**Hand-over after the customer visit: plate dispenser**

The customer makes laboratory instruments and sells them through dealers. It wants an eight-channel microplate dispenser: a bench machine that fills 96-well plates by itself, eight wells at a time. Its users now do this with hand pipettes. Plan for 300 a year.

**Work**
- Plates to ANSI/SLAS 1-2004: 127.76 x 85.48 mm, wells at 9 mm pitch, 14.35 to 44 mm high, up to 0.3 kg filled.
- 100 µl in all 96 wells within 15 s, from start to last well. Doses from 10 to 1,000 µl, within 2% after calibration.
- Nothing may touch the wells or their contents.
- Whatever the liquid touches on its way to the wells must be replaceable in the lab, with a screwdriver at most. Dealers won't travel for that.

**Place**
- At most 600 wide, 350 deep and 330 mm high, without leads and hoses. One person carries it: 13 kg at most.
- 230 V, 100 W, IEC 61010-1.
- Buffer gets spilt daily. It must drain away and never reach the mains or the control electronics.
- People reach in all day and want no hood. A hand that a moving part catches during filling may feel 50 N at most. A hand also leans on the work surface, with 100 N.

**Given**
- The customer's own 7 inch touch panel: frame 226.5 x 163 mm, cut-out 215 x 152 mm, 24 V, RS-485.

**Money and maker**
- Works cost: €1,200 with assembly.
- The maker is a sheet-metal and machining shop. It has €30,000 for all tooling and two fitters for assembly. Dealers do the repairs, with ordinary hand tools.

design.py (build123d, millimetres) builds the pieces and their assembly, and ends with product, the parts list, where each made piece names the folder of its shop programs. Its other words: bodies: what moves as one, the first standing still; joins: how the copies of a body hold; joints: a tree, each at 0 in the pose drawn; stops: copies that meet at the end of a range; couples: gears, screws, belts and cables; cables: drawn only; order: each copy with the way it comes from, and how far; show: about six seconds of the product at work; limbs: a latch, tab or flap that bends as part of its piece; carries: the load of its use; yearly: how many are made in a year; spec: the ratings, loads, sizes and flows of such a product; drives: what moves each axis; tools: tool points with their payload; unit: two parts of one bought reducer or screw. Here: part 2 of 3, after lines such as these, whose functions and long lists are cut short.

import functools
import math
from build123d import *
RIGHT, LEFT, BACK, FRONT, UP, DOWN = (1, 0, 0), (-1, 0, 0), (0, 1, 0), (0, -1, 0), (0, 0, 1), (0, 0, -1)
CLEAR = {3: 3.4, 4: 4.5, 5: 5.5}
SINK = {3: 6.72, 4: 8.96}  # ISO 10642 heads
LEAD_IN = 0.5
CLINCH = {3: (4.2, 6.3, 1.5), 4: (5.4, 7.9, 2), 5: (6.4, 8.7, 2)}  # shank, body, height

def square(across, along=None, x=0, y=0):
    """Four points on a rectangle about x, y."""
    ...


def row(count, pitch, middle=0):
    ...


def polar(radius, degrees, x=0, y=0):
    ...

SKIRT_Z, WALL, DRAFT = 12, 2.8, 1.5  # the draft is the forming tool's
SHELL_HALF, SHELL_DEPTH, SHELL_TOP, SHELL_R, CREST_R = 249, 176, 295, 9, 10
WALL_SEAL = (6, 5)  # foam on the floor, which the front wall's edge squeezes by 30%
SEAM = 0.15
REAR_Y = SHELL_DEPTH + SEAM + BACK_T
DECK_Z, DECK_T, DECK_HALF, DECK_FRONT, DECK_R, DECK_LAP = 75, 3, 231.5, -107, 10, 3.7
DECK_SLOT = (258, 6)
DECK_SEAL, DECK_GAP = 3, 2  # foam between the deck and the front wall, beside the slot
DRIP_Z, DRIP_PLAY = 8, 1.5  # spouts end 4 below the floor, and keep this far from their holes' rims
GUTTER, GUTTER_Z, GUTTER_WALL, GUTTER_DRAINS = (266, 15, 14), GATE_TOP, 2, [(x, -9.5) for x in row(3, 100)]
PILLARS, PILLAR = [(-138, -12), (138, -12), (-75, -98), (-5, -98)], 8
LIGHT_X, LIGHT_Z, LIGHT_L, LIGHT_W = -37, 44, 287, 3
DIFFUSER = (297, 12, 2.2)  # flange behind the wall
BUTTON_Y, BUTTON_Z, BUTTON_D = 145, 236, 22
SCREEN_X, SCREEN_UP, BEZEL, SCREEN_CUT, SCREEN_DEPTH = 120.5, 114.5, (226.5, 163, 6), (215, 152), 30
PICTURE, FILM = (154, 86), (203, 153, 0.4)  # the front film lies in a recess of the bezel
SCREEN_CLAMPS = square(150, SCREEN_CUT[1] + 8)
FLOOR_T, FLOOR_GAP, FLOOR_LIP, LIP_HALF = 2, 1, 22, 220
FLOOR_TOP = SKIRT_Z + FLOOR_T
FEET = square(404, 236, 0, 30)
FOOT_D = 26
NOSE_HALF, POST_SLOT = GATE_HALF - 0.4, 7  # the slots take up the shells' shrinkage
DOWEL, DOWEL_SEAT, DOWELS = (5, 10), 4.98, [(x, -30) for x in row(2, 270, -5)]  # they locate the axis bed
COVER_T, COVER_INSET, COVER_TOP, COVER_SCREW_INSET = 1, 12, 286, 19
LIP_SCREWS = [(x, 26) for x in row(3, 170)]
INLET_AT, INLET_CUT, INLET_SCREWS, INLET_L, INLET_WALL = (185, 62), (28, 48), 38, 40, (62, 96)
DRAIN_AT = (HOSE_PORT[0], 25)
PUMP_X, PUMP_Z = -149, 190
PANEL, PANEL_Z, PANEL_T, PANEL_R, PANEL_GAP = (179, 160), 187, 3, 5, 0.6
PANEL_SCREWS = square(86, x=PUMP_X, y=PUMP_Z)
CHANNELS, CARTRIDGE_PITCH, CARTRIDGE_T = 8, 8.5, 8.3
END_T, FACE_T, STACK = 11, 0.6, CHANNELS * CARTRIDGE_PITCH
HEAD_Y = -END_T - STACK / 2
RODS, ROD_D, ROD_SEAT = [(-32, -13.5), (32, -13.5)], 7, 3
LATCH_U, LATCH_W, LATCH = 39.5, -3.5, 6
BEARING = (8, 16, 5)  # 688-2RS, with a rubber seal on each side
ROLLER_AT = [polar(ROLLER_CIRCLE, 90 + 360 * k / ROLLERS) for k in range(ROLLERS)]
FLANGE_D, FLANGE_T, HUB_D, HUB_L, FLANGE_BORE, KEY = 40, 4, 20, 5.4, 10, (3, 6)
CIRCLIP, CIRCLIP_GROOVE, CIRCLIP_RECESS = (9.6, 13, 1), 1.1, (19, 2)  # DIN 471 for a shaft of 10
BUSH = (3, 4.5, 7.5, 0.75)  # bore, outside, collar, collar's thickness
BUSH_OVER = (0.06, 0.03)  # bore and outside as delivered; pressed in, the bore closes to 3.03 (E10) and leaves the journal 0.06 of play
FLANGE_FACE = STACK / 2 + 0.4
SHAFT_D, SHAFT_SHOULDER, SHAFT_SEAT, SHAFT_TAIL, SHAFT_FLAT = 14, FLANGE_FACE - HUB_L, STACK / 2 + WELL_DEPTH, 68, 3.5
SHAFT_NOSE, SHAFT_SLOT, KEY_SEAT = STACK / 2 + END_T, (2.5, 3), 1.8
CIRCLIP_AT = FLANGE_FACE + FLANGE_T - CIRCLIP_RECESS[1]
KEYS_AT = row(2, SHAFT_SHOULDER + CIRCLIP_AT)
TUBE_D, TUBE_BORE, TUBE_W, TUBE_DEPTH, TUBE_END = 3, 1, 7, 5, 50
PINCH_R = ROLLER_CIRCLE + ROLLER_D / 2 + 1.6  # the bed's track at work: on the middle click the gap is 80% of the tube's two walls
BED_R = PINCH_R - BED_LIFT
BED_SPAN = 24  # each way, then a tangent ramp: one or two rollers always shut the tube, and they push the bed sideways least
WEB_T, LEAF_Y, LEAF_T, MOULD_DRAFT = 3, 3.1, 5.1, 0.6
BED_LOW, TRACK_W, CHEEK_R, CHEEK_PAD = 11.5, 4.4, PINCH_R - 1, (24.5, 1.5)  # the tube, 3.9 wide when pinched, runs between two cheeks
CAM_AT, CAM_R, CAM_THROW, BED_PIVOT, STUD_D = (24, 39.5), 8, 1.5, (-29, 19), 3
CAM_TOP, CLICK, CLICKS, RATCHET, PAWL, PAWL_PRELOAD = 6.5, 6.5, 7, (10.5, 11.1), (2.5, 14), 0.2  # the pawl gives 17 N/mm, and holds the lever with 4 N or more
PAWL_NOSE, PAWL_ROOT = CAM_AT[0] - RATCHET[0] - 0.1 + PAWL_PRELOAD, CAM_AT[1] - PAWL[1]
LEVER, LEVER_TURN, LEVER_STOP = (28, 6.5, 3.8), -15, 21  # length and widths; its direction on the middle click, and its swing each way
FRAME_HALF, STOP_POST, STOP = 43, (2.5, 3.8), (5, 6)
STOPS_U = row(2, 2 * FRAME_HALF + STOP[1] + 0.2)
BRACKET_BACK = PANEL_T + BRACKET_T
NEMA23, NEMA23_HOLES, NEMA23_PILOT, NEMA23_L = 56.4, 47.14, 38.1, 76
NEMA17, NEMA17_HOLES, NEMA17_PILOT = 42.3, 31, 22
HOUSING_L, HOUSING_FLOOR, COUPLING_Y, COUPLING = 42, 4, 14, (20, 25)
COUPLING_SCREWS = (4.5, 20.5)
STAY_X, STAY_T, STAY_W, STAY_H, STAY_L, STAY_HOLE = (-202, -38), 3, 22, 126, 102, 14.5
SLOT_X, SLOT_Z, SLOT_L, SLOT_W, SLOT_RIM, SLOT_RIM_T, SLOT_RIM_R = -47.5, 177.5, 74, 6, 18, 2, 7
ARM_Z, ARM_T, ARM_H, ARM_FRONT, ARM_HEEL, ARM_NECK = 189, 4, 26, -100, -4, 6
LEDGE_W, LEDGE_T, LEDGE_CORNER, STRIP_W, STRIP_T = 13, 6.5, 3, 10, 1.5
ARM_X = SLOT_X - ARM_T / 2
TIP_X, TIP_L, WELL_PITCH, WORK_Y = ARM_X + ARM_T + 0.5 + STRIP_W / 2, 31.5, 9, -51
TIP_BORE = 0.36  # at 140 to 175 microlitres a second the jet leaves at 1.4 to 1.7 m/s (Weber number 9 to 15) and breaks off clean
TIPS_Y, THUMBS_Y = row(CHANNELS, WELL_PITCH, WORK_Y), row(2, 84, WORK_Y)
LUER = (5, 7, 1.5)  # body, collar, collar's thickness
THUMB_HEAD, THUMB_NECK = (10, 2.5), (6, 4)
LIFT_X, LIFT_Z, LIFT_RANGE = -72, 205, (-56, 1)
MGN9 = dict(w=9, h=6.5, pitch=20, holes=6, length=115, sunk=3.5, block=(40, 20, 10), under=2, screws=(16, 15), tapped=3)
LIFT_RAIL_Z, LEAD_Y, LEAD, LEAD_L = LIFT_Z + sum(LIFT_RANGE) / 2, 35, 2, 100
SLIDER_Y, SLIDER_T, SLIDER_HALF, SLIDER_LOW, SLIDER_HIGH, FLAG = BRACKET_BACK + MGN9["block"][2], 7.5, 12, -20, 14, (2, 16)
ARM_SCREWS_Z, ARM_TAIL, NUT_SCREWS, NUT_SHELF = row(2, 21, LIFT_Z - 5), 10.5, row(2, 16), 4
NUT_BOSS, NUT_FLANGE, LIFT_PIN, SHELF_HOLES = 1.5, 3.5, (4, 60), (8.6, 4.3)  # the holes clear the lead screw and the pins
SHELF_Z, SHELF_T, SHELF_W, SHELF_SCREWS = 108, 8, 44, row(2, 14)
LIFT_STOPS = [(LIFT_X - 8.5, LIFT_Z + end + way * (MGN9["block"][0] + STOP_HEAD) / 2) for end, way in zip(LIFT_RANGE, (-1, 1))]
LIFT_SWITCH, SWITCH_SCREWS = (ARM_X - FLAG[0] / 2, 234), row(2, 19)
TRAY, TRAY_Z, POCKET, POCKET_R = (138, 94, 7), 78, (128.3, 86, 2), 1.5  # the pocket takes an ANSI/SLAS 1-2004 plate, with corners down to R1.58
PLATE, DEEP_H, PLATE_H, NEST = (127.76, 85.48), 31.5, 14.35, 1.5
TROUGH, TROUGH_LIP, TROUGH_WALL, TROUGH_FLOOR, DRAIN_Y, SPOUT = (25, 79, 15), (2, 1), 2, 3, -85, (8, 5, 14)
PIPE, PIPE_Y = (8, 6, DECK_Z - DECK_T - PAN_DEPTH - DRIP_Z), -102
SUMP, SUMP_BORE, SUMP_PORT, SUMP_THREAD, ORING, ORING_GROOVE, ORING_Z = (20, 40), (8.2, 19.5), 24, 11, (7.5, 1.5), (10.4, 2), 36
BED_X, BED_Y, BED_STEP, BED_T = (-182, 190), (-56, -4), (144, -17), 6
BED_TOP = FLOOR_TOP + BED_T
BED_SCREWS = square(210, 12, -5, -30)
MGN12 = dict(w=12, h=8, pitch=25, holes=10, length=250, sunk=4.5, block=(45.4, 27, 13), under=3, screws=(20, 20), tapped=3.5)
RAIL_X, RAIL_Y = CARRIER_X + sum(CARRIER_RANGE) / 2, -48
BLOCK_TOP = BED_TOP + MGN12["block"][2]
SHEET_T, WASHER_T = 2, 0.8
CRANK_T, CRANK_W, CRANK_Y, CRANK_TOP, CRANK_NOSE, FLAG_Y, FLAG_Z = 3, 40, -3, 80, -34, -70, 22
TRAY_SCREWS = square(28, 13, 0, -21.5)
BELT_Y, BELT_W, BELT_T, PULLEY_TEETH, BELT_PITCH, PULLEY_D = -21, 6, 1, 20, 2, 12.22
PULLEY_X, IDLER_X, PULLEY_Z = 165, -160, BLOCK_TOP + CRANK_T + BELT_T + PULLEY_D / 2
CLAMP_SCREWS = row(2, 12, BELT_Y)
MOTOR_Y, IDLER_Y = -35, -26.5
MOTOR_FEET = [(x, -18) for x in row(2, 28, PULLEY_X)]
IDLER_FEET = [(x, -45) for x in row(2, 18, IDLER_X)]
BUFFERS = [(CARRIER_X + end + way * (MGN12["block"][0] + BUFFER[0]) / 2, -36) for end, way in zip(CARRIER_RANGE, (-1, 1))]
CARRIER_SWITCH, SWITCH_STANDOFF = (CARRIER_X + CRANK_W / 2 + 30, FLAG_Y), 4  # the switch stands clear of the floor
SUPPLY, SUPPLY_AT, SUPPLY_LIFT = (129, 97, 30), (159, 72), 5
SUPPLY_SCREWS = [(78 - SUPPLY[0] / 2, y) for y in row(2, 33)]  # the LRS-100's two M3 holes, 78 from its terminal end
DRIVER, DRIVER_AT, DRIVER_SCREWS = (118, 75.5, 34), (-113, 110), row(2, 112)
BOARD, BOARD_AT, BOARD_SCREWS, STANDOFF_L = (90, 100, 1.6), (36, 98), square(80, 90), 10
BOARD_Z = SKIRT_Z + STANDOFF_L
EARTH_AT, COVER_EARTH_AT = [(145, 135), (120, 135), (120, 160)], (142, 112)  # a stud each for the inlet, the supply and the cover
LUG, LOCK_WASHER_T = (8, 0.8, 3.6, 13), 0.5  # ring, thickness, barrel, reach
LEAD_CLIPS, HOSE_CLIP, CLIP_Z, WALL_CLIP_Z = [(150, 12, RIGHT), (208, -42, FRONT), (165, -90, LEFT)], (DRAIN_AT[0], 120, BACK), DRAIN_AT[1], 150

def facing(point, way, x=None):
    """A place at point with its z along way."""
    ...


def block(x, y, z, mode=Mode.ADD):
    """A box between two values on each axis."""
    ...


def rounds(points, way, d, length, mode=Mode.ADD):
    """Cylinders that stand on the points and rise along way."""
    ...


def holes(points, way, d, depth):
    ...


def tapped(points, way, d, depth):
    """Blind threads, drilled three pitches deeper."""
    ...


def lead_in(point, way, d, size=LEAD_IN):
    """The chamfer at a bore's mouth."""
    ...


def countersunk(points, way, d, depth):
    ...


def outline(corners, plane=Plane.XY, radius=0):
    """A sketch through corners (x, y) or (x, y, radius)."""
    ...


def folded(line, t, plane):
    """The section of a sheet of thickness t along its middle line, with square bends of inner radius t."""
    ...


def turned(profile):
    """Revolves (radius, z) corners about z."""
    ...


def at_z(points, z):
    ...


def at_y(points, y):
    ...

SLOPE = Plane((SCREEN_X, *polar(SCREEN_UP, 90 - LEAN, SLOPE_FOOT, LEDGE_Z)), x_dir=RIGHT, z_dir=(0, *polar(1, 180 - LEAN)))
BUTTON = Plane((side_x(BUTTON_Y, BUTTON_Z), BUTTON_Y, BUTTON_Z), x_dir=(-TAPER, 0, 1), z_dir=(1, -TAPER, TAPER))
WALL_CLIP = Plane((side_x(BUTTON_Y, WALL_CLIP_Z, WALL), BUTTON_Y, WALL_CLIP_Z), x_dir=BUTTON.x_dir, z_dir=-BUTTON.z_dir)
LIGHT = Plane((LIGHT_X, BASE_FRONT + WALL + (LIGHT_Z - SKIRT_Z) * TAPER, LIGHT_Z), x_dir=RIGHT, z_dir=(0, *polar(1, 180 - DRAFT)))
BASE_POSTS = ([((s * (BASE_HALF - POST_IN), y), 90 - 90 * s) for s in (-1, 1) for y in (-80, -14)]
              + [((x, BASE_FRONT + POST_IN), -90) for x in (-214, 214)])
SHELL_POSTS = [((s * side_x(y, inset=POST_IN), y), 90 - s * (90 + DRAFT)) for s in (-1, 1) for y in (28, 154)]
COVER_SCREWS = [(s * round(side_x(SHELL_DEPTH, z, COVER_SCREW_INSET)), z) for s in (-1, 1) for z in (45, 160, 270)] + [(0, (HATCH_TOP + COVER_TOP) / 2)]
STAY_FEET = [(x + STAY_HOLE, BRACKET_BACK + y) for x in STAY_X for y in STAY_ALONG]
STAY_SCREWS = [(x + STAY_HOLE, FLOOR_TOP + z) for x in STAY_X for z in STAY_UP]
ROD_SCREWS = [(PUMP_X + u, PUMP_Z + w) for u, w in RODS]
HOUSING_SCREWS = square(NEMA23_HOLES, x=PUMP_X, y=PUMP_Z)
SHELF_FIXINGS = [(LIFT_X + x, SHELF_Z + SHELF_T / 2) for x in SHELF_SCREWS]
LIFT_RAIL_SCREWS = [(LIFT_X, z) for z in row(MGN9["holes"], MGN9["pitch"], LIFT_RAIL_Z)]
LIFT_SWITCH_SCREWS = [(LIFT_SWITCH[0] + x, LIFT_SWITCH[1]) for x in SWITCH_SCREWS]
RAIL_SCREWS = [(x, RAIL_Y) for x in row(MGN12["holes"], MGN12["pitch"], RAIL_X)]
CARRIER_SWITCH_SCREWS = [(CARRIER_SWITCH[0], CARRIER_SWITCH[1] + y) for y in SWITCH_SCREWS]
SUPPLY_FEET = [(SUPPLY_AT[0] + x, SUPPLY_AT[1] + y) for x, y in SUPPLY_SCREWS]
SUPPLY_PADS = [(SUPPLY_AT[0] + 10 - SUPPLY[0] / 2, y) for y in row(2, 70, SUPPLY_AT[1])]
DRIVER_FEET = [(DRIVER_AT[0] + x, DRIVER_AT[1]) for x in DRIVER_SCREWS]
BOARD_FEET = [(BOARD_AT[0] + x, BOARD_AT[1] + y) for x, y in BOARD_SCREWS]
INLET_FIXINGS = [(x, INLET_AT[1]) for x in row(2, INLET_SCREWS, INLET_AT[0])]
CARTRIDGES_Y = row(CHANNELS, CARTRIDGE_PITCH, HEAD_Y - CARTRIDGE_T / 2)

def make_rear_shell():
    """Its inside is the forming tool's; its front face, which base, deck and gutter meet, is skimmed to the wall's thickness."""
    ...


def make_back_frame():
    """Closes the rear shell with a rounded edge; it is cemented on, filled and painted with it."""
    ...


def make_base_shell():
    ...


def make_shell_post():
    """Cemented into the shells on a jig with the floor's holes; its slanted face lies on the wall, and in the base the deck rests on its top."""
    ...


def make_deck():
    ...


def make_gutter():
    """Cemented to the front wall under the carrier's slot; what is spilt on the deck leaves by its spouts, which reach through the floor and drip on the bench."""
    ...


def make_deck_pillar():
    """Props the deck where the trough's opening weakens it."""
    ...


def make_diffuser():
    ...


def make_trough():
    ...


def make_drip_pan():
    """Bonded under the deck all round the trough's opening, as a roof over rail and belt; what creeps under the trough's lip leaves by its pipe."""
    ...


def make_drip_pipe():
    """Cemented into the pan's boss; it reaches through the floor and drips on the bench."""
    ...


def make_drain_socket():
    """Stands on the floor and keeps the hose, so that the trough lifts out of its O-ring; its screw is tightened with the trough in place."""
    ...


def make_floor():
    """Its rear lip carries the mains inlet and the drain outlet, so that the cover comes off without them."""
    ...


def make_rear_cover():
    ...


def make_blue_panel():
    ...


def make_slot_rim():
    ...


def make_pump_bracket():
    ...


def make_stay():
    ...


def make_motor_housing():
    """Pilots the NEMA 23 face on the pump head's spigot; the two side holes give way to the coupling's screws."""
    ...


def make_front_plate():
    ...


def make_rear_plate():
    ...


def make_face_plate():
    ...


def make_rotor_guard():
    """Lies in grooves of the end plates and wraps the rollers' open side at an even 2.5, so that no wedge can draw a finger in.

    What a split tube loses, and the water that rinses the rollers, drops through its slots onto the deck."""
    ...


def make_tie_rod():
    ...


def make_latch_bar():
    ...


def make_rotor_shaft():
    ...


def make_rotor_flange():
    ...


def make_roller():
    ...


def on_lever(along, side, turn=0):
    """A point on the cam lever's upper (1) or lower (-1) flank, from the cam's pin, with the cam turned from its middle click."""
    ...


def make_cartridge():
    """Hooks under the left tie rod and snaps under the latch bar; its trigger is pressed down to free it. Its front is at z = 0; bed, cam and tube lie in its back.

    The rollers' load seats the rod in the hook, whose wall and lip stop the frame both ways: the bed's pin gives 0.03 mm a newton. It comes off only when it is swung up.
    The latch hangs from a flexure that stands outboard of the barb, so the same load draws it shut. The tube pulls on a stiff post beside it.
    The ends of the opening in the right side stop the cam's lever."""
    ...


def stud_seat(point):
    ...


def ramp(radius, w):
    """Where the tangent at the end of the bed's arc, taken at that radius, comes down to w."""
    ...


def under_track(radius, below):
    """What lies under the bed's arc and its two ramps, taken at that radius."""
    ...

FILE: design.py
def tube_track(below):
    """The groove that the tube runs in, drawn on downward."""
    section = Pos(0, 0, LEAF_Y - TUBE_DEPTH) * under_track(BED_R, below)
    with BuildPart() as track:
        extrude(section, TRACK_W / 2, both=True)
    return track.part


@functools.cache
def make_tube_bed():
    """Swings on its left end; the cam holds its right end down against the tube. Its pawl is drawn as moulded, by its preload into the cam's teeth."""
    top, w, sole = CAM_AT[1] - CAM_R, CAM_AT[1], under_track(BED_R + 2.5, 0)
    nose, root, front, back = PAWL_NOSE, PAWL_ROOT, PAWL_NOSE - 1, PAWL_NOSE - 1 - PAWL[0]
    pawl = [(front + 1.6, top), (front + 1.6, root, 0.7), (front, root, 0.7), (front, w - 0.9), (nose, w - 0.08), (nose, w + 0.08), (front, w + 0.9),
            (back, w + 0.9), (back, root, 0.7), (back - 1.6, root, 0.7), (back - 1.6, top)]
    with BuildSketch() as face:
        add(outline([(-24, BED_LOW, 2), (30, BED_LOW, 2), (30, 26, 2), (26, top, 2), *pawl, (-18, top, 2), (-25, 24, 2), (-33.8, 24, 4), (-33.8, 13.5, 4)]))
        Circle(CHEEK_R, mode=Mode.SUBTRACT)
    with BuildSketch() as pad:
        Circle(CHEEK_PAD[0])
        add(face.sketch, mode=Mode.INTERSECT)
    with BuildSketch(Plane.XY.offset(-LEAF_T)) as core:
        add(outline([(-23, 14), (back - 3.6, 14), (back - 3.6, top - 2), (-17, top - 2), (-23, 23)], radius=1))
        add(outline([(back, 14), (28, 14), (28, 25), (25, top - 2), (front + 3.6, top - 2), (front + 3.6, root - 2), (back, root - 2)], radius=1))
        add(sole, mode=Mode.SUBTRACT)
    track = tube_track(0)
    with BuildPart() as bed:
        extrude(face.sketch, -LEAF_T, taper=MOULD_DRAFT)
        extrude(pad.sketch, CHEEK_PAD[1])
        extrude(core.sketch, LEAF_T - 2.5, mode=Mode.SUBTRACT)
        add(track, mode=Mode.SUBTRACT)
        stud_seat(BED_PIVOT)
    return bed.part


@functools.cache
def make_squeeze_cam():
    """An eccentric with a thumb lever; its seven clicks move the bed 0.1 each."""
    teeth = [polar(RATCHET[k % 2], 180 + CLICK / 2 * k) for k in range(-CLICKS, CLICKS + 1)]
    with BuildPart() as cam:
        with BuildSketch():
            with Locations((-CAM_THROW, 0)):
                Circle(CAM_R)
            split(bisect_by=Plane.XZ.offset(-CAM_TOP), keep=Keep.TOP)
        extrude(amount=-LEAF_T, taper=MOULD_DRAFT)
        for corners in ([(0, 0), polar(8.5, 150), *teeth, polar(8.5, 210)], [on_lever(0, 1), (*on_lever(LEVER[0], 1), 1.2), (*on_lever(LEVER[0], -1), 1.2), on_lever(0, -1)]):
            extrude(outline(corners), -LEAF_T, taper=MOULD_DRAFT)
        holes([(-6.5, 0, -LEAF_T)], UP, 4, LEAF_T - 2.5)
        stud_seat((0, 0))
    return cam.part


# ---------------------------------------------------------------- tip lift

def make_tip_arm():
    """Its tail is screwed to the slider; the countersunk heads locate it without play."""
    (heel, tail), low, side = row(2, ARM_TAIL, SLIDER_Y + SLIDER_T / 2), LIFT_Z + SLIDER_LOW - ARM_Z, ARM_T + LEDGE_W
    with BuildPart() as arm:
        extrude(outline([(ARM_FRONT, 0), (ARM_HEEL, 0), (ARM_HEEL, ARM_NECK, 2.2), (heel, ARM_NECK, 2.2), (heel, low), (tail, low), (tail, ARM_H),
                         (ARM_FRONT + 5, ARM_H), (ARM_FRONT, ARM_H - 4)], Plane.YZ), ARM_T)
        extrude(outline([(ARM_T, ARM_FRONT), (side - LEDGE_CORNER, ARM_FRONT), (side, ARM_FRONT + LEDGE_CORNER), (side, ARM_HEEL), (ARM_T, ARM_HEEL)]), LEDGE_T)
        seats = [(TIP_X - ARM_X, y, LEDGE_T) for y in TIPS_Y]
        holes(seats, DOWN, LUER[0] + 0.1, LEDGE_T)
        holes(seats, DOWN, LUER[1] + 0.2, LUER[2])
        holes([(TIP_X - ARM_X, y, 0) for y in THUMBS_Y], UP, 3, LEDGE_T)
        countersunk([(ARM_T, SLIDER_Y + SLIDER_T / 2, z - ARM_Z) for z in ARM_SCREWS_Z], LEFT, 3, ARM_T)
    return arm.part


def make_clamp_strip():
    """Holds the adapters down. It stays on for a change of tubes: they pull off the barbs above it, and the tips off the cones below."""
    with BuildPart() as strip:
        with BuildSketch():
            RectangleRounded(STRIP_W, THUMBS_Y[1] - THUMBS_Y[0] + STRIP_W, 2)
        extrude(amount=STRIP_T)
        holes([(0, y - WORK_Y, 0) for y in TIPS_Y], UP, LUER[0] + 0.4, STRIP_T)
        holes([(0, y - WORK_Y, 0) for y in THUMBS_Y], UP, CLEAR[3], STRIP_T)
    return strip.part


def make_lift_slider():
    """Sits on the MGN9H block, carries the tip arm on its edge and ends in the home flag.

    Its shelf only rests on the lead nut, whose pins slide through it: the tips press on a hand or a plate with the arm's weight alone, 1.3 N."""
    edge, lead, flag = ARM_X - LIFT_X, LEAD_Y - SLIDER_Y, SLIDER_HIGH + FLAG[1]
    with BuildPart() as slider:
        extrude(outline([(-SLIDER_HALF, SLIDER_LOW), (edge, SLIDER_LOW), (edge, flag), (edge - FLAG[0], flag), (edge - FLAG[0], SLIDER_HIGH, 4.5), (-SLIDER_HALF, SLIDER_HIGH, 2)], Plane.XZ), -SLIDER_T)
        block(row(2, 2 * SLIDER_HALF), (0, lead + 9), (SLIDER_LOW, SLIDER_LOW + NUT_SHELF))
        holes(at_y(square(*MGN9["screws"][::-1]), 0), BACK, CLEAR[3], SLIDER_T)
        holes([(0, lead, SLIDER_LOW)], UP, SHELF_HOLES[0], NUT_SHELF)
        holes([(x, lead, SLIDER_LOW) for x in NUT_SCREWS], UP, SHELF_HOLES[1], NUT_SHELF)
        tapped([(edge, SLIDER_T / 2, z - LIFT_Z) for z in ARM_SCREWS_Z], LEFT, 3, 7.5)
    return slider.part


def make_motor_shelf():
    """Carries the lift's NEMA 17 face."""
    front, half = BRACKET_BACK - LEAD_Y, SHELF_W / 2
    with BuildPart() as shelf:
        extrude(outline([(-half, front), (half, front), (half, half, 4), (-half, half, 4)]), SHELF_T)
        holes([(0, 0, 0)], UP, NEMA17_PILOT + 0.1, SHELF_T)
        lead_in((0, 0, 0), UP, NEMA17_PILOT + 0.1)
        holes(at_z(square(NEMA17_HOLES), 0), UP, CLEAR[3], SHELF_T)
        tapped([(x, front, SHELF_T / 2) for x in SHELF_SCREWS], BACK, 4, 8)
    return shelf.part


# ---------------------------------------------------------------- plate carrier

def make_axis_bed():
    (left, right), (front, rear), (step, edge) = BED_X, BED_Y, BED_STEP
    with BuildPart() as bed:
        extrude(outline([(left, front), (right, front), (right, rear), (step, rear), (step, edge, 1.5), (left, edge)], radius=4), BED_T)
        holes(at_z(RAIL_SCREWS, 0), UP, 3, BED_T)
        holes(at_z(BED_SCREWS + MOTOR_FEET + IDLER_FEET + BUFFERS, 0), UP, 4, BED_T)
        holes(at_z(DOWELS, 0), UP, DOWEL_SEAT, BED_T)
    return bed.part


def make_motor_bracket():
    """Carries the carrier's NEMA 17 face."""
    t, height = SHEET_T, PULLEY_Z - BED_TOP
    with BuildPart() as bracket:
        extrude(folded([(t / 2, height + 22), (t / 2, t / 2), (25, t / 2)], t, Plane.YZ), 22, both=True)
        holes([(0, 0, height)], BACK, NEMA17_PILOT + 0.3, t)
        holes(at_y(square(NEMA17_HOLES, y=height), 0), BACK, CLEAR[3], t)
        holes([(x - PULLEY_X, y - MOTOR_Y, 0) for x, y in MOTOR_FEET], UP, CLEAR[4], t)
    return bracket.part


def make_idler_bracket():
    """Its slots tension the belt."""
    t, height = SHEET_T, PULLEY_Z - BED_TOP
    with BuildPart() as bracket:
        extrude(folded([(-t / 2, height + 10), (-t / 2, t / 2), (-27, t / 2)], t, Plane.YZ), 18, both=True)
        holes([(0, 0, height)], FRONT, CLINCH[5][0], t)
        with BuildSketch():
            with Locations(*[(x - IDLER_X, y - IDLER_Y) for x, y in IDLER_FEET]):
                SlotOverall(9, CLEAR[4])
        extrude(amount=t, mode=Mode.SUBTRACT)
    return bracket.part


def make_carrier_bracket():
    """Cranked from the rail's block up through the slot behind the deck; its front lip is the home flag."""
    t, top = CRANK_T, CRANK_TOP - BLOCK_TOP
    with BuildPart() as bracket:
        extrude(folded([(FLAG_Y, FLAG_Z - BLOCK_TOP), (FLAG_Y, t / 2), (CRANK_Y, t / 2), (CRANK_Y, top - t / 2), (CRANK_NOSE, top - t / 2)], t, Plane.YZ), CRANK_W / 2, both=True)
        holes(at_z(square(*MGN12["screws"], y=RAIL_Y), 0), UP, CLEAR[3], t)
        holes([(0, y, 0) for y in CLAMP_SCREWS], UP, 3, t)
        holes([(0, y, top) for y in CLAMP_SCREWS], DOWN, 6.5, t)
        holes(at_z(TRAY_SCREWS, top), DOWN, 3, t)
    return bracket.part


def make_carrier_tray():
    seat = TRAY[2] - POCKET[2]
    with BuildPart() as tray:
        with BuildSketch():
            RectangleRounded(*TRAY[:2], 2)
        extrude(amount=TRAY[2])
        with BuildSketch(Plane.XY.offset(seat)):
            RectangleRounded(*POCKET[:2], POCKET_R)
        extrude(amount=POCKET[2], mode=Mode.SUBTRACT)
        chamfer(tray.edges().group_by(Axis.Z)[-1], LEAD_IN)
        half, nose = CRANK_W / 2 + 0.2, CRANK_NOSE - WORK_Y - 4
        extrude(outline([(-half, nose, 3.5), (half, nose, 3.5), (half, TRAY[1]), (-half, TRAY[1])]), CRANK_TOP - TRAY_Z, mode=Mode.SUBTRACT)
        countersunk([(x, y - WORK_Y, seat) for x, y in TRAY_SCREWS], DOWN, 3, seat)
    return tray.part


def make_controller():
    with BuildPart() as board:
        with BuildSketch():
            RectangleRounded(*BOARD[:2], 3)
        extrude(amount=BOARD[2])
        holes(at_z(BOARD_SCREWS, 0), UP, 3.2, BOARD[2])
    return board.part


# ---------------------------------------------------------------- bought parts

HEADS = {"ISO4762": {3: (5.5, 3), 4: (7, 4), 5: (8.5, 5)}, "ISO7380": {3: (5.7, 1.65), 4: (7.6, 2.2)}, "ISO7045": {3: (5.6, 2.4), 4: (8, 3.1)}}


@functools.cache
def make_screw(standard, d, length):
    r, tip = d / 2, 0.1 * d
    shank = [(0, -length), (r - tip, -length), (r, tip - length)]
    head, high = HEADS.get(standard, {}).get(d, (d, 0))
    crown = {"ISO10642": [(r, (d - SINK.get(d, d)) / 2), (SINK.get(d, d) / 2, 0)], "ISO4026": [(r, 0)],
             "ISO7380": [(r, 0), (head / 2, 0), (head / 2, 0.2 * high), (0.4 * head, 0.65 * high), (0.24 * head, high)],
             "ISO7045": [(r, 0), (head / 2, 0), (head / 2, 0.45 * high), (0.42 * head, 0.8 * high), (0.28 * head, high)]}
    with BuildPart() as screw:
        turned(shank + crown.get(standard, [(r, 0), (head / 2, 0), (head / 2, high - tip), (head / 2 - tip, high)]) + [(0, high)])
        with BuildSketch(Plane.XY.offset(high)):
            if standard == "ISO7045":
                Rectangle(d, 0.22 * d)
                Rectangle(0.22 * d, d)
            else:
                RegularPolygon({"ISO4762": 0.4, "ISO4026": 0.25}.get(standard, 0.32) * d, 6, major_radius=False)
        extrude(amount=-0.4 * d, mode=Mode.SUBTRACT)
    return screw.part


@functools.cache
def make_ring(bore, *steps):
    """A turned part with a plain bore; each step is (diameter, from z, to z)."""
    with BuildPart() as ring:
        for d, low, high in steps:
            rounds([(0, 0, low)], UP, d, high - low)
        if bore:
            holes([(0, 0, min(s[1] for s in steps))], UP, bore, 200)
    return ring.part


def make_thumb_screw():
    """Its head stands beside the arm's blade, so it has a slot for a driver."""
    (head, head_t), (neck, neck_l) = THUMB_HEAD, THUMB_NECK
    top = neck_l + head_t
    with BuildPart() as screw:
        add(make_ring(0, (3, -8, 0), (neck, 0, neck_l), (head, neck_l, top)))
        holes([(*polar(head / 2 + 0.1, a), neck_l) for a in range(0, 360, 15)], UP, 0.8, head_t)
        block(row(2, 0.8), row(2, head), (top - 1, top), Mode.SUBTRACT)
    return screw.part


def make_lift_pin():
    d, length = LIFT_PIN
    with BuildPart() as pin:
        add(make_ring(0, (3, -4, 0), (d, 0, length), (7, length, length + 3)))
        with BuildSketch(Plane.XY.offset(length + 3)):
            RegularPolygon(1, 6, major_radius=False)
        extrude(amount=-2, mode=Mode.SUBTRACT)
    return pin.part


def make_dowel():
    r, length = DOWEL[0] / 2, DOWEL[1]
    with BuildPart() as dowel:
        turned([(0, 0), (r - 0.5, 0), (r, 0.5), (r, length - 0.5), (r - 0.5, length), (0, length)])
    return dowel.part


def make_bush():
    bore, outside, collar, t = (BUSH[0] + BUSH_OVER[0]) / 2, (BUSH[1] + BUSH_OVER[1]) / 2, BUSH[2] / 2, BUSH[3]
    with BuildPart() as bush:
        turned([(bore, -FLANGE_T), (outside - 0.3, -FLANGE_T), (outside, 0.5 - FLANGE_T), (outside, 0), (collar, 0), (collar, t), (bore + LEAD_IN, t), (bore, t - LEAD_IN)])
    return bush.part


def make_circlip():
    bore, outside, t = CIRCLIP
    eyes = [(x, -bore / 2 - 1.5, 0) for x in row(2, 4.4)]
    with BuildPart() as circlip:
        rounds([(0, 0, 0)], UP, outside, t)
        rounds(eyes, UP, 3.3, t)
        holes([(0, 0, 0)], UP, bore, t)
        holes(eyes, UP, 1.5, t)
        block(row(2, 1.4), (0, -outside), (0, t), Mode.SUBTRACT)
    return circlip.part


def make_o_ring():
    with BuildPart() as ring:
        Torus(sum(ORING) / 2, ORING[1] / 2)
    return ring.part


def make_earth_lug():
    """A ring terminal, its crimp barrel toward +x."""
    ring, t, barrel, reach = LUG
    with BuildPart() as lug:
        rounds([(0, 0, 0)], UP, ring, t)
        block((0, reach), row(2, barrel - 1), (0, t))
        rounds([(reach, 0, barrel / 2 + 0.1)], LEFT, barrel, reach / 2)
        holes([(reach, 0, barrel / 2 + 0.1)], LEFT, barrel - 1.2, reach / 2)
        holes([(0, 0, 0)], UP, 4.3, t)
    return lug.part


def make_deck_seal():
    """Drawn unsqueezed, from the deck's edge."""
    with BuildPart() as seal:
        block(row(2, DECK_HALF + DECK_LAP - DECK_SLOT[0] / 2), (0, DECK_SEAL), (-DECK_T, 0))
    return seal.part


def make_wall_seal():
    """Drawn unsqueezed; it runs from edge to edge of the floor."""
    with BuildPart() as seal:
        block(row(2, 2 * NOSE_HALF), (-WALL_SEAL[0], 0), (0, WALL_SEAL[1]))
    return seal.part


def make_clinch_nut(d):
    shank, body, high = CLINCH[d]
    return make_ring(d, (shank, -0.9, 0), (body, 0, high))


@functools.cache
def make_nut(d, flats, high):
    with BuildPart() as nut:
        with BuildSketch():
            RegularPolygon(flats / 2, 6, major_radius=False)
            Circle(d / 2, mode=Mode.SUBTRACT)
        extrude(amount=high)
    return nut.part


def make_foot():
    with BuildPart() as foot:
        turned([(2.2, 0), (FOOT_D / 2, 0), (FOOT_D / 2 - 1.5, -SKIRT_Z, 3), (5, -SKIRT_Z), (5, -5), (2.2, -5)])
    return foot.part


def rail_section(size, play):
    w, h = size["w"] / 2 + play, size["h"] + play
    half = [(w, 0), (w, h - 3.4), (w - 0.9, h - 2.5), (w, h - 1.6), (w, h)]
    return outline(half + [(-y, z) for y, z in half[::-1]], Plane.YZ)


def make_rail(size):
    with BuildPart() as rail:
        extrude(rail_section(size, 0), size["length"] / 2, both=True)
        tops = [(x, 0, size["h"]) for x in row(size["holes"], size["pitch"])]
        holes(tops, DOWN, 3.5, size["h"])
        holes(tops, DOWN, 6, size["sunk"])
    return rail.part


def make_rail_block(size):
    length, width, top = size["block"]
    with BuildPart() as carriage:
        block(row(2, length), row(2, width), (size["under"], top))
        extrude(rail_section(size, 0.03), length, both=True, mode=Mode.SUBTRACT)
        holes(at_z(square(*size["screws"]), top), DOWN, 3, size["tapped"])
    return carriage.part


def make_stepper(frame, length):
    """The case of a stepper motor, face at z = 0, with its socket on +x."""
    large = frame == NEMA23
    with BuildPart() as case:
        for low, high, corner in ((-length, 9 - length, 4), (9 - length, -8, 6), (-8, 0, 4)):
            with BuildSketch(Plane.XY.offset(low)) as stack:
                Rectangle(frame, frame)
                chamfer(stack.vertices(), corner / 2 if large else corner)
            extrude(amount=high - low)
        rounds([(0, 0, 0)], UP, NEMA23_PILOT if large else NEMA17_PILOT, 1.6)
        block((frame / 2, frame / 2 + 5), (-8, 8), (1 - length, 8 - length))
        if large:
            holes(at_z(square(NEMA23_HOLES), 0), DOWN, 5, 5)
            holes(at_z(square(NEMA23_HOLES + 2), -5), DOWN, 12, length)
        else:
            holes(at_z(square(NEMA17_HOLES), 0), DOWN, 3, 4.5)
        holes([(0, 0, 1.6)], DOWN, 8.06 if large else 5.06, length - 3)
    return case.part


def make_stepper_shaft(d, length, inside, flat):
    with BuildPart() as shaft:
        rounds([(0, 0, -inside)], UP, d, inside + length)
        block((-d, d), (0.5 - d / 2, -d), (length - flat, length), Mode.SUBTRACT)
    return shaft.part


def make_lead_screw():
    return make_ring(0, (5, -29, 2), (8, 2, LEAD_L))


def make_lead_nut():
    with BuildPart() as nut:
        add(make_ring(8.06, (22, -NUT_BOSS - NUT_FLANGE, -NUT_BOSS), (10.2, -15, 0)))
        holes([(*polar(NUT_SCREWS[1], a), -NUT_BOSS) for a in range(0, 360, 90)], DOWN, 3, NUT_FLANGE)
    return nut.part


def make_coupling():
    d, length = COUPLING
    with BuildPart() as coupling:
        add(make_ring(BEARING[0], (d, 0, 9), (d - 1, 9, length - 9), (d, length - 9, length)))
        holes([(0, 0, z) for z in COUPLING_SCREWS], FRONT, 4, d / 2)
    return coupling.part


def toothed_wheel(bore, flange, *hub):
    """A 20-tooth GT2 wheel between two flanges, about z = 0."""
    with BuildPart() as wheel:
        add(make_ring(bore, (PULLEY_D, -3.5, 3.5), (flange, 3.5, 4.3), (flange, -4.3, -3.5), *hub))
        holes([polar(PULLEY_D / 2 - 0.2, 360 * (k + 0.5) / PULLEY_TEETH) + (-3.5,) for k in range(PULLEY_TEETH)], UP, 1.1, 7)
        if hub:
            holes([(0, 0, -7.5)], FRONT, 3, 8)
    return wheel.part


def make_belt():
    with BuildPart() as belt:  # only its back is drawn, without the teeth
        with BuildSketch():
            SlotCenterToCenter(PULLEY_X - IDLER_X, PULLEY_D + 2 * BELT_T)
            SlotCenterToCenter(PULLEY_X - IDLER_X, PULLEY_D, mode=Mode.SUBTRACT)
        extrude(amount=BELT_W / 2, both=True)
    return belt.part


def make_belt_clamp():
    with BuildPart() as clamp:
        block((-10, 10), (-9.5, 9.5), (0, 5))
        block((-10, 10), row(2, BELT_W + 0.4), (0, BELT_T), Mode.SUBTRACT)
        holes([(0, y - BELT_Y, 0) for y in CLAMP_SCREWS], UP, CLEAR[3], 5)
    return clamp.part


@functools.cache
def make_home_switch():
    with BuildPart() as switch:
        block((-13, 13), (-3.5, 3.5), (0, 3))
        block((-6.3, 6.3), (-3.5, 3.5), (0, 15))
        block((-2.5, 2.5), (-3.5, 3.5), (5, 15), Mode.SUBTRACT)
        block((-5, 5), (3.5, 9), (0, 4.5))
        holes([(x, 0, 0) for x in SWITCH_SCREWS], UP, CLEAR[3], 3)
    return switch.part

@functools.cache
def make_pump_tube():
    """Lies taut against the bed and along its ramps; the rollers under the bed's arc pinch it shut. It is drawn as it lies at work, by the bed's lift into the track."""
    r = PINCH_R - TUBE_D / 2
    leave = polar(r, 90 - BED_SPAN)
    corners = (leave, ramp(r, TUBE_W), (TUBE_END, TUBE_W))
    with BuildLine() as path:
        ThreePointArc((-leave[0], leave[1]), (0, r), leave)
        for side in (-1, 1):
            FilletPolyline(*[(side * u, w) for u, w in corners], radius=8)
    with BuildPart() as tube:
        with BuildSketch(Plane((-TUBE_END, TUBE_W, 0), z_dir=RIGHT)):
            Circle(TUBE_D / 2)
            Circle(TUBE_BORE / 2, mode=Mode.SUBTRACT)
        sweep(path=path.wire())
    return tube.part


def make_luer_adapter():
    """A barb for a bore of 1 above; ISO 80369-7 male slip cone below."""
    body, collar, t = LUER[0] / 2, LUER[1] / 2, LUER[2]
    with BuildPart() as adapter:
        turned([(0.6, -13), (1.95, -13), (2.19, -5), (body, -5), (body, 0), (collar, 0), (collar, t), (body, t), (body, 8), (0.6, 8.5), (0.6, 11), (0.75, 11), (0.55, 13), (0.35, 13), (0.35, 8), (0.6, 7)])
    return adapter.part


def make_tip():
    with BuildPart() as tip:
        turned([(2.175, 0), (3.75, 0), (3.6, -7), (3, -12), (0.4, -TIP_L), (TIP_BORE / 2, -TIP_L), (1.9, -12), (1.935, -8)])
    return tip.part


def barb(start, way):
    """A barb for 4 mm hose along z."""
    turned([(r, start + way * z) for r, z in ((1.5, 0), (2.1, 0), (2.1, 5), (2.6, 5), (1.9, 9), (1.5, 9))])


def make_drain_outlet():
    """A bulkhead with a barb on each side, its M8 thread toward -z."""
    with BuildPart() as outlet:
        add(make_nut(3, 11, 3))
        add(make_ring(3, (8, -7, 0)))
        barb(3, 1)
        barb(-7, -1)
    return outlet.part


def make_hose_barb():
    """Its M6 thread, toward -z, is sealed with PTFE tape."""
    with BuildPart() as fitting:
        add(make_nut(3, 8, 3))
        add(make_ring(3, (6, -5, 0)))
        barb(3, 1)
    return fitting.part


@functools.cache
def make_cable_clip():
    with BuildPart() as clip:
        block((-6, 6), (-6, 6), (0, 2))
        block((-2.5, 2.5), (-5, 5), (0, CLIP_Z - FLOOR_TOP + 5))
        holes([(-2.5, 0, CLIP_Z - FLOOR_TOP)], RIGHT, 7.5, 5)
    return clip.part


def make_touch_panel():
    w, h, t = BEZEL
    with BuildPart() as panel:
        with BuildSketch():
            RectangleRounded(w, h, 3)
        extrude(amount=t)
        for s in (-1, 1):
            extrude(outline([(s * (w / 2 - 9), t), (s * w / 2, t - 2), (s * w / 2, t)], Plane.XZ), h, both=True, mode=Mode.SUBTRACT)
        with BuildSketch(Plane.XY.offset(t)):
            Rectangle(PICTURE[0] + 14, PICTURE[1] + 14)
        with BuildSketch(Plane.XY.offset(t - 2.5)):
            Rectangle(*PICTURE)
        loft(mode=Mode.SUBTRACT)
        block(row(2, PICTURE[0]), row(2, PICTURE[1]), (t - 4.5, t), Mode.SUBTRACT)
        with BuildSketch(Plane.XY.offset(t)):
            RectangleRounded(*FILM[:2], 2)
        extrude(amount=-FILM[2], mode=Mode.SUBTRACT)
        with BuildSketch():
            RectangleRounded(SCREEN_CUT[0] - 1.5, SCREEN_CUT[1] - 1.5, 3)
        extrude(amount=-SCREEN_DEPTH)
        for x, y in SCREEN_CLAMPS:
            block(row(2, 12.2, x), row(2, 18, y), (-17, -11), Mode.SUBTRACT)
        block((-60, -30), (-62, -50), (-SCREEN_DEPTH - 4, -SCREEN_DEPTH))
    return panel.part


def make_touch_glass():
    with BuildPart() as glass:
        block(row(2, PICTURE[0]), row(2, PICTURE[1]), (BEZEL[2] - 4.5, BEZEL[2] - 2.5))
    return glass.part


@functools.cache
def make_screen_clamp():
    with BuildPart() as clamp:
        block((-6, 6), (-9, 4), (-17, -11))
        holes([(0, 0, -11)], DOWN, 4, 6)
    return clamp.part


def make_power_button():
    with BuildPart() as button:
        turned([(0, -20), (9, -20), (9, -14), (BUTTON_D / 2, -14), (BUTTON_D / 2, 0), (13.5, 0), (13.5, 1), (12, 2.5), (9.5, 2.5), (9.5, 1), (7.5, 1), (7.5, 2.5), (0, 2.5)])
    return button.part


def make_inlet():
    """IEC 60320 C14, with a rocker switch over it and a fuse drawer under it."""
    w, h = INLET_CUT
    with BuildPart() as inlet:
        with BuildSketch():
            RectangleRounded(INLET_SCREWS + 9, h + 4, 5)
        extrude(amount=3)
        with BuildSketch():
            RectangleRounded(w - 0.6, h - 0.6, 2)
        extrude(amount=-INLET_L)
        extrude(outline([(-12.2, -11), (12.2, -11), (12.2, 1), (7.5, 5.5), (-7.5, 5.5), (-12.2, 1)], Plane.XY.offset(3)), -17, mode=Mode.SUBTRACT)
        for x, y in ((-7, -5), (0, -1), (7, -5)):
            block(row(2, 2, x), row(2, 4, y), (-14, 0))
        block((-11, 11), (-22, -14), (2, 3), Mode.SUBTRACT)
        extrude(outline([(-9, 3), (9, 3), (9, 6.5), (0, 4.5), (-9, 4.5)], Plane.XZ.offset(-22)), 12)
        holes([(x, 0, 0) for x in row(2, INLET_SCREWS)], UP, CLEAR[3], 3)
    return inlet.part


def make_supply():
    l, w, h = SUPPLY
    with BuildPart() as supply:
        block(row(2, l), row(2, w), (0, h))
        block((-l / 2, 14 - l / 2), row(2, w), (18, h), Mode.SUBTRACT)
        holes([(7 - l / 2, y, 18) for y in row(7, 9.5)], DOWN, 6, 1)
        for y in row(9, 9):
            block((-40, 55), row(2, 3, y), (h - 1, h), Mode.SUBTRACT)
        holes(at_z(SUPPLY_SCREWS, 0), UP, 3, 4)
    return supply.part


def make_pump_driver():
    l, w, h = DRIVER
    with BuildPart() as driver:
        block(row(2, l), row(2, w), (0, 3))
        block(row(2, l - 20), (12 - w / 2, w / 2), (0, h))
        block(row(2, l - 30), (-w / 2, 12 - w / 2), (0, 20))
        with BuildSketch():
            with Locations(*[(math.copysign(l / 2, x), 0) for x in DRIVER_SCREWS]):
                SlotCenterToCenter(l - 2 * DRIVER_SCREWS[1], CLEAR[4])
        extrude(amount=3, mode=Mode.SUBTRACT)
    return driver.part


def make_led_strip():
    with BuildPart() as strip:
        block(row(2, LIGHT_L), (-4, 4), (-DIFFUSER[2] - 2, -DIFFUSER[2]))
    return strip.part


def make_key():
    with BuildPart() as key:
        with BuildSketch():
            SlotOverall(KEY[1], KEY[0], rotation=90)
        extrude(amount=KEY[0])
    return key.part


def make_plate(height, well_d):
    """A 96-well plate to ANSI/SLAS 1 to 4; its skirt nests over the plate below."""
    l, w = PLATE
    wells = [(x, y, height) for x in row(12, WELL_PITCH) for y in row(CHANNELS, WELL_PITCH)]
    with BuildPart() as plate:
        with BuildSketch():
            RectangleRounded(l, w, 3.2)
        extrude(amount=3.5)
        with BuildSketch():
            RectangleRounded(l - 3, w - 3, 3)
        extrude(amount=height)
        with BuildSketch():
            RectangleRounded(l - 2.6, w - 2.6, 3)
        extrude(amount=NEST, mode=Mode.SUBTRACT)
        holes(wells, DOWN, well_d, height - 3.5)
        if height > PLATE_H:
            for side in (-1, 1):
                block(row(2, 12 * WELL_PITCH), (side * (w / 2 - 7.5), side * w), (3.5, height - 1.5), Mode.SUBTRACT)
                rounds([(x, side * 3.5 * WELL_PITCH, 3.5) for x in row(12, WELL_PITCH)], UP, 8.8, height - 5)
                for y in row(2, 4 * WELL_PITCH + 2):
                    block((side * (l / 2 - 5), side * l), row(2, 4 * WELL_PITCH, y), (3.5, height - 1.5), Mode.SUBTRACT)
            holes([p for p in wells if abs(p[1]) > 3 * WELL_PITCH], DOWN, well_d, height - 3.5)
    return plate.part


# ---------------------------------------------------------------- assembly

# Screws in the rotor, the pulley, the carrier and the lift are set with medium thread locker.
SCREWS = {
    "Foot screw": ("ISO7045", 4, 10), "Post screw": ("ISO7380", 4, 10), "Cover screw": ("ISO7045", 3, 6), "Inlet screw": ("ISO7045", 3, 10),
    "Panel screw": ("ISO7045", 4, 8), "Stay screw": ("ISO4762", 4, 8), "Bracket screw": ("ISO10642", 4, 12), "Pump motor screw": ("ISO4762", 4, 12),
    "Rod screw": ("ISO4762", 4, 12), "Head screw": ("ISO4762", 4, 25), "Latch screw": ("ISO7380", 3, 12), "Coupling screw": ("ISO4026", 4, 6),
    "Rail screw": ("ISO4762", 3, 8), "Lift motor screw": ("ISO4762", 3, 12), "Slider screw": ("ISO4762", 3, 10), "Socket screw": ("ISO7045", 4, 12),
    "Switch screw": ("ISO4762", 3, 8), "Bed screw": ("ISO7380", 4, 8), "Axis screw": ("ISO4762", 4, 8), "Carrier screw": ("ISO4762", 3, 6),
    "Pulley screw": ("ISO4026", 3, 5), "Idler screw": ("ISO4762", 5, 16), "Clamp screw": ("ISO4762", 3, 8), "Tray screw": ("ISO10642", 3, 6),
    "Supply screw": ("ISO7045", 3, 10), "Driver screw": ("ISO4762", 4, 8), "Board screw": ("ISO7045", 3, 6), "Screen screw": ("ISO7045", 4, 20),
    "Arm screw": ("ISO10642", 3, 10), "Stop screw": ("ISO4762", 4, 5), "Pillar screw": ("ISO7380", 4, 10)}


def each(piece, points, way=UP):
    return [facing(p, way) * piece for p in points]


def screws(name, points, way):
    """Screws on the points, their heads toward way."""
    return each(make_screw(*SCREWS[name]), points, way)


def in_head(y, u=0, w=0):
    """A place in the pump head, seen from the front."""
    return facing((PUMP_X + u, y, PUMP_Z + w), FRONT)


def on_axis(y):
    """A place on the pump's axis, z to the rear and -y up."""
    return facing((PUMP_X, y, PUMP_Z), BACK)


FLANGES = [in_head(HEAD_Y + FLANGE_FACE), in_head(HEAD_Y - FLANGE_FACE) * Rot(0, 180, 0)]
BEARINGS_Y = [HEAD_Y - SHAFT_SEAT - BEARING[2], HEAD_Y + SHAFT_SEAT]
PUMP_MOTOR_Y = BRACKET_BACK + HOUSING_L
LEDGE_TOP = ARM_Z + LEDGE_T
PLATE_Z = TRAY_Z + TRAY[2] - POCKET[2]
NUT_Z, SUPPLY_Z = LIFT_Z + SLIDER_LOW, FLOOR_TOP + SUPPLY_LIFT
EARTHS = [*[(facing((*p, FLOOR_TOP), UP, way), FLOOR_T) for p, way in zip(EARTH_AT, (RIGHT, LEFT, LEFT))], (facing(at_y([COVER_EARTH_AT], REAR_Y)[0], FRONT, LEFT), COVER_T)]

if __name__ == "__main__":
    post, stay, foot, rod, flange, key = make_shell_post(), make_stay(), make_foot(), make_tie_rod(), make_rotor_flange(), make_key()
    posts = [Pos(*p, FLOOR_TOP) * Rot(0, 0, turn) for p, turn in BASE_POSTS + SHELL_POSTS]
    bush, circlip, lug, dowel, seal = make_bush(), make_circlip(), make_earth_lug(), make_dowel(), make_deck_seal()
    stud = make_ring(0, (STUD_D, 0, 6), (5.2, 6, 7.8))
    carrier_motor = facing((PULLEY_X, MOTOR_Y, PULLEY_Z), BACK)
    lift_motor = Pos(LIFT_X, LEAD_Y, SHELF_Z)
    assembly = Compound(children=[
        Pos(0, 0, SKIRT_Z) * make_floor(),  # Floor-1
        *each(foot, at_z(FEET, SKIRT_Z)),  # Foot
        *screws("Foot screw", at_z(FEET, SKIRT_Z - 5), DOWN),  # Foot screw
        *each(make_clinch_nut(4), at_z(FEET, FLOOR_TOP)),  # Clinch nut M4
        *each(make_clinch_nut(4), at_z(STAY_FEET + DRIVER_FEET, SKIRT_Z), DOWN),  # Clinch nut M4
        *each(make_ring(3, (CLINCH[3][0], 0, SWITCH_STANDOFF)), at_z(CARRIER_SWITCH_SCREWS, SKIRT_Z)),  # Switch standoff
        *each(make_clinch_nut(3), at_y(LIP_SCREWS, REAR_Y - FLOOR_T), FRONT),  # Clinch nut M3
        *each(make_ring(3, (CLINCH[3][0], 0, STANDOFF_L)), at_z(BOARD_FEET, SKIRT_Z)),  # Standoff
        *[place * Pos(0, 0, -sheet) * make_ring(0, (4, 0, 12)) for place, sheet in EARTHS],  # Earth stud
        *[place * make_ring(4.3, (8, 0, LOCK_WASHER_T)) for place, _ in EARTHS],  # Serrated washer
        *[place * Pos(0, 0, LOCK_WASHER_T) * lug for place, _ in EARTHS],  # Earth lug
        *[place * Pos(0, 0, LOCK_WASHER_T + LUG[1]) * make_nut(4, 7, 3.2) for place, _ in EARTHS],  # Earth nut
        *each(make_deck_pillar(), at_z(PILLARS, FLOOR_TOP)),  # Deck pillar
        *screws("Pillar screw", at_z(PILLARS, SKIRT_Z), DOWN),  # Pillar screw
        *[facing((x, y, FLOOR_TOP), UP, way) * make_cable_clip() for x, y, way in [HOSE_CLIP, *LEAD_CLIPS]],  # Cable clip
        WALL_CLIP.location * make_cable_clip(),  # Cable clip-5
        Pos(TIP_X, DRAIN_Y, FLOOR_TOP) * make_drain_socket(),  # Drain socket-1
        Pos(TIP_X, DRAIN_Y, FLOOR_TOP + ORING_Z) * make_o_ring(),  # O-ring-1
        facing((TIP_X - SUMP[0] / 2, DRAIN_Y, FLOOR_TOP + SUMP_PORT), LEFT) * make_hose_barb(),  # Hose barb-1
        *screws("Socket screw", [(TIP_X, DRAIN_Y, SKIRT_Z - WASHER_T)], DOWN),  # Socket screw

        Location() * make_rear_shell(),  # Rear shell-1
        Pos(0, SHELL_DEPTH + SEAM, 0) * make_back_frame(),  # Back frame-1
        Location() * make_base_shell(),  # Base shell-1
        Pos(0, 0, DECK_Z) * make_deck(),  # Deck-1
        *each(seal, [(x, -DECK_GAP, DECK_Z) for x in row(2, DECK_HALF + DECK_LAP + DECK_SLOT[0] / 2)]),  # Deck seal
        Pos(0, WALL, FLOOR_TOP) * make_wall_seal(),  # Wall seal-1
        Pos(0, 0, GUTTER_Z) * make_gutter(),  # Gutter-1
        Pos(TIP_X, WORK_Y, DECK_Z - DECK_T) * make_drip_pan(),  # Drip pan-1
        Pos(TIP_X, PIPE_Y, DRIP_Z) * make_drip_pipe(),  # Drip pipe-1
        *[place * post for place in posts],  # Shell post
        *[place * Rot(180, 0, 0) * make_ring(4, (5, -8, 0)) for place in posts],  # Insert M4
        *screws("Post screw", at_z([p for p, _ in BASE_POSTS + SHELL_POSTS], SKIRT_Z), DOWN),  # Post screw
        LIGHT.location * make_diffuser(),  # Diffuser-1
        LIGHT.location * make_led_strip(),  # LED strip-1
        Pos(TIP_X, WORK_Y, DECK_Z) * make_trough(),  # Trough-1
        SLOPE.location * make_touch_panel(),  # Touch panel-1
        SLOPE.location * make_touch_glass(),  # Touch glass-1
        *[SLOPE.location * Pos(x, y) * Rot(0, 0, 180 * (y < 0)) * make_screen_clamp() for x, y in SCREEN_CLAMPS],  # Screen clamp
        *[SLOPE.location * s for s in screws("Screen screw", at_z(SCREEN_CLAMPS, -WALL - 20), DOWN)],  # Screen screw
        BUTTON.location * make_power_button(),  # Power button-1
        BUTTON.location * make_ring(15, (19, 1, 2.4)),  # Button lamp-1
        BUTTON.location * Pos(0, 0, -WALL - 3) * make_nut(BUTTON_D, 25, 3),  # Button nut-1
        Pos(0, REAR_Y, 0) * make_rear_cover(),  # Rear cover-1
        *each(make_ring(3, (4, -5, 0)), at_y(COVER_SCREWS, REAR_Y), BACK),  # Insert M3
        *screws("Cover screw", at_y(COVER_SCREWS + LIP_SCREWS, REAR_Y + COVER_T), BACK),  # Cover screw
        facing(at_y([INLET_AT], REAR_Y)[0], BACK, LEFT) * make_inlet(),  # Mains inlet-1
        *screws("Inlet screw", at_y(INLET_FIXINGS, REAR_Y + 3), BACK),  # Inlet screw
        *each(make_nut(3, 5.5, 2.4), at_y(INLET_FIXINGS, REAR_Y - FLOOR_T), FRONT),  # Inlet nut
        *each(make_drain_outlet(), at_y([DRAIN_AT], REAR_Y), BACK),  # Drain outlet
        *each(make_nut(8, 13, 4), at_y([DRAIN_AT], REAR_Y - FLOOR_T), FRONT),  # Outlet nut

        Pos(*SUPPLY_AT, SUPPLY_Z) * make_supply(),  # Supply-1
        *each(make_ring(3.2, (8, 0, SUPPLY_LIFT)), at_z(SUPPLY_FEET, FLOOR_TOP)),  # Supply spacer
        *each(make_ring(0, (10, -SUPPLY_LIFT, 0)), at_z(SUPPLY_PADS, FLOOR_TOP), DOWN),  # Supply pad
        *screws("Supply screw", at_z(SUPPLY_FEET, SKIRT_Z), DOWN),  # Supply screw
        Pos(*DRIVER_AT, FLOOR_TOP) * make_pump_driver(),  # Pump driver-1
        *screws("Driver screw", at_z(DRIVER_FEET, FLOOR_TOP + 3), UP),  # Driver screw
        Pos(*BOARD_AT, BOARD_Z) * make_controller(),  # Controller-1
        *screws("Board screw", at_z(BOARD_FEET, BOARD_Z + BOARD[2]), UP),  # Board screw

        Pos(0, PANEL_T, 0) * make_pump_bracket(),  # Pump bracket-1
        *[Pos(x, BRACKET_BACK, FLOOR_TOP) * stay for x in STAY_X],  # Stay
        *screws("Stay screw", at_y(STAY_SCREWS, BRACKET_BACK + STAY_T), BACK),  # Stay screw
        *screws("Stay screw", at_z(STAY_FEET, FLOOR_TOP + STAY_T), UP),  # Stay screw
        *screws("Bracket screw", at_y(HOUSING_SCREWS + SHELF_FIXINGS, PANEL_T), FRONT),  # Bracket screw
        Location() * make_blue_panel(),  # Blue panel-1
        *screws("Panel screw", at_y(PANEL_SCREWS, 0), FRONT),  # Panel screw
        facing((SLOT_X, 0, SLOT_Z), FRONT) * make_slot_rim(),  # Slot rim-1
        on_axis(BRACKET_BACK) * make_motor_housing(),  # Motor housing-1
        on_axis(PUMP_MOTOR_Y) * Rot(0, 180, 0) * make_stepper(NEMA23, NEMA23_L),  # Pump motor-1
        on_axis(PUMP_MOTOR_Y) * Rot(0, 180, 0) * make_stepper_shaft(8, 21, NEMA23_L - 5, 15),  # Pump motor shaft-1
        *screws("Pump motor screw", at_y(HOUSING_SCREWS, PUMP_MOTOR_Y + 5), BACK),  # Pump motor screw
        on_axis(COUPLING_Y) * make_coupling(),  # Coupling-1
        *screws("Coupling screw", [(PUMP_X, COUPLING_Y + y, PUMP_Z + SHAFT_FLAT + 6) for y in COUPLING_SCREWS], UP),  # Coupling screw

        in_head(0) * make_rear_plate(),  # Rear plate-1
        in_head(2 * HEAD_Y) * make_front_plate(),  # Front plate-1
        in_head(2 * HEAD_Y) * make_face_plate(),  # Face plate-1
        *[in_head(HEAD_Y, u, w) * rod for u, w in RODS],  # Tie rod
        in_head(HEAD_Y) * make_rotor_guard(),  # Rotor guard-1
        *screws("Rod screw", at_y(ROD_SCREWS, 2 * HEAD_Y + 4.2), FRONT),  # Rod screw
        *screws("Head screw", at_y(ROD_SCREWS, BRACKET_BACK), BACK),  # Head screw
        Pos(PUMP_X + LATCH_U, HEAD_Y, PUMP_Z + LATCH_W) * make_latch_bar(),  # Latch bar-1
        *screws("Latch screw", [(PUMP_X + LATCH_U + LATCH / 2, y, PUMP_Z + LATCH_W) for y in row(2, STACK + END_T, HEAD_Y)], RIGHT),  # Latch screw
        *[on_axis(y) * make_ring(10.66, (BEARING[1], 0, BEARING[2])) for y in BEARINGS_Y],  # Bearing outer ring
        *[on_axis(y) * make_ring(BEARING[0], (10.6, 0, BEARING[2])) for y in BEARINGS_Y],  # Bearing inner ring
        on_axis(HEAD_Y) * make_rotor_shaft(),  # Rotor shaft-1
        *each(key, [(PUMP_X, HEAD_Y + y, PUMP_Z + FLANGE_BORE / 2 - KEY_SEAT) for y in KEYS_AT]),  # Key
        *[place * flange for place in FLANGES],  # Rotor flange
        *[place * Pos(0, 0, FLANGE_FACE - CIRCLIP_AT - CIRCLIP[2] - 0.05) * circlip for place in FLANGES],  # Circlip
        *[place * Pos(*p) * bush for place in FLANGES for p in ROLLER_AT],  # Bush
        *[in_head(HEAD_Y, *p) * make_roller() for p in ROLLER_AT],  # Roller
        *[in_head(y) * make_cartridge() for y in CARTRIDGES_Y],  # Cartridge
        *[in_head(y + LEAF_Y) * make_tube_bed() for y in CARTRIDGES_Y],  # Tube bed
        *[in_head(y + LEAF_Y, *CAM_AT) * make_squeeze_cam() for y in CARTRIDGES_Y],  # Squeeze cam
        *[s for y in CARTRIDGES_Y for s in each(stud, [(PUMP_X + u, y, PUMP_Z + w) for u, w in (CAM_AT, BED_PIVOT)], BACK)],  # Cartridge pin
        *[in_head(y + TUBE_DEPTH) * make_pump_tube() for y in CARTRIDGES_Y],  # Pump tube
        *each(make_ring(TUBE_D, (STOP[0], -STOP[1] / 2, STOP[1] / 2)), [(PUMP_X + u, y + TUBE_DEPTH, PUMP_Z + TUBE_W) for y in CARTRIDGES_Y for u in STOPS_U], RIGHT),  # Tube stop

        facing((LIFT_X, BRACKET_BACK, LIFT_RAIL_Z), BACK, UP) * make_rail(MGN9),  # Lift rail-1
        facing((LIFT_X, BRACKET_BACK, LIFT_Z), BACK, UP) * make_rail_block(MGN9),  # Lift block-1
        *screws("Rail screw", at_y(LIFT_RAIL_SCREWS, BRACKET_BACK + MGN9["h"] - MGN9["sunk"]), BACK),  # Rail screw
        *screws("Stop screw", at_y(LIFT_STOPS, BRACKET_BACK), BACK),  # Stop screw
        lift_motor * make_motor_shelf(),  # Motor shelf-1
        lift_motor * Rot(0, 0, 90) * make_stepper(NEMA17, 34),  # Lift motor-1
        lift_motor * make_lead_screw(),  # Lead screw-1
        Pos(LIFT_X, LEAD_Y, NUT_Z) * make_lead_nut(),  # Lead nut-1
        *screws("Lift motor screw", at_z(square(NEMA17_HOLES, x=LIFT_X, y=LEAD_Y), SHELF_Z + SHELF_T), UP),  # Lift motor screw
        Pos(LIFT_X, SLIDER_Y, LIFT_Z) * make_lift_slider(),  # Lift slider-1
        *screws("Slider screw", at_y(square(*MGN9["screws"][::-1], LIFT_X, LIFT_Z), SLIDER_Y + SLIDER_T), BACK),  # Slider screw
        *each(make_lift_pin(), [(LIFT_X + x, LEAD_Y, NUT_Z - NUT_BOSS) for x in NUT_SCREWS]),  # Lift pin
        *screws("Arm screw", [(ARM_X + ARM_T, SLIDER_Y + SLIDER_T / 2, z) for z in ARM_SCREWS_Z], RIGHT),  # Arm screw
        facing(at_y([LIFT_SWITCH], BRACKET_BACK)[0], BACK, LEFT) * make_home_switch(),  # Home switch-1
        *screws("Switch screw", at_y(LIFT_SWITCH_SCREWS, BRACKET_BACK + 3), BACK),  # Switch screw
        Pos(ARM_X, 0, ARM_Z) * make_tip_arm(),  # Tip arm-1
        Pos(TIP_X, WORK_Y, LEDGE_TOP) * make_clamp_strip(),  # Clamp strip-1
        *each(make_thumb_screw(), [(TIP_X, y, LEDGE_TOP + STRIP_T) for y in THUMBS_Y]),  # Thumb screw
        *each(make_luer_adapter(), [(TIP_X, y, LEDGE_TOP - LUER[2]) for y in TIPS_Y]),  # Luer adapter
        *each(make_tip(), [(TIP_X, y, ARM_Z - 0.5) for y in TIPS_Y]),  # Tip

        Pos(0, 0, FLOOR_TOP) * make_axis_bed(),  # Axis bed-1
        *each(dowel, at_z(DOWELS, BED_TOP - DOWEL[1])),  # Dowel
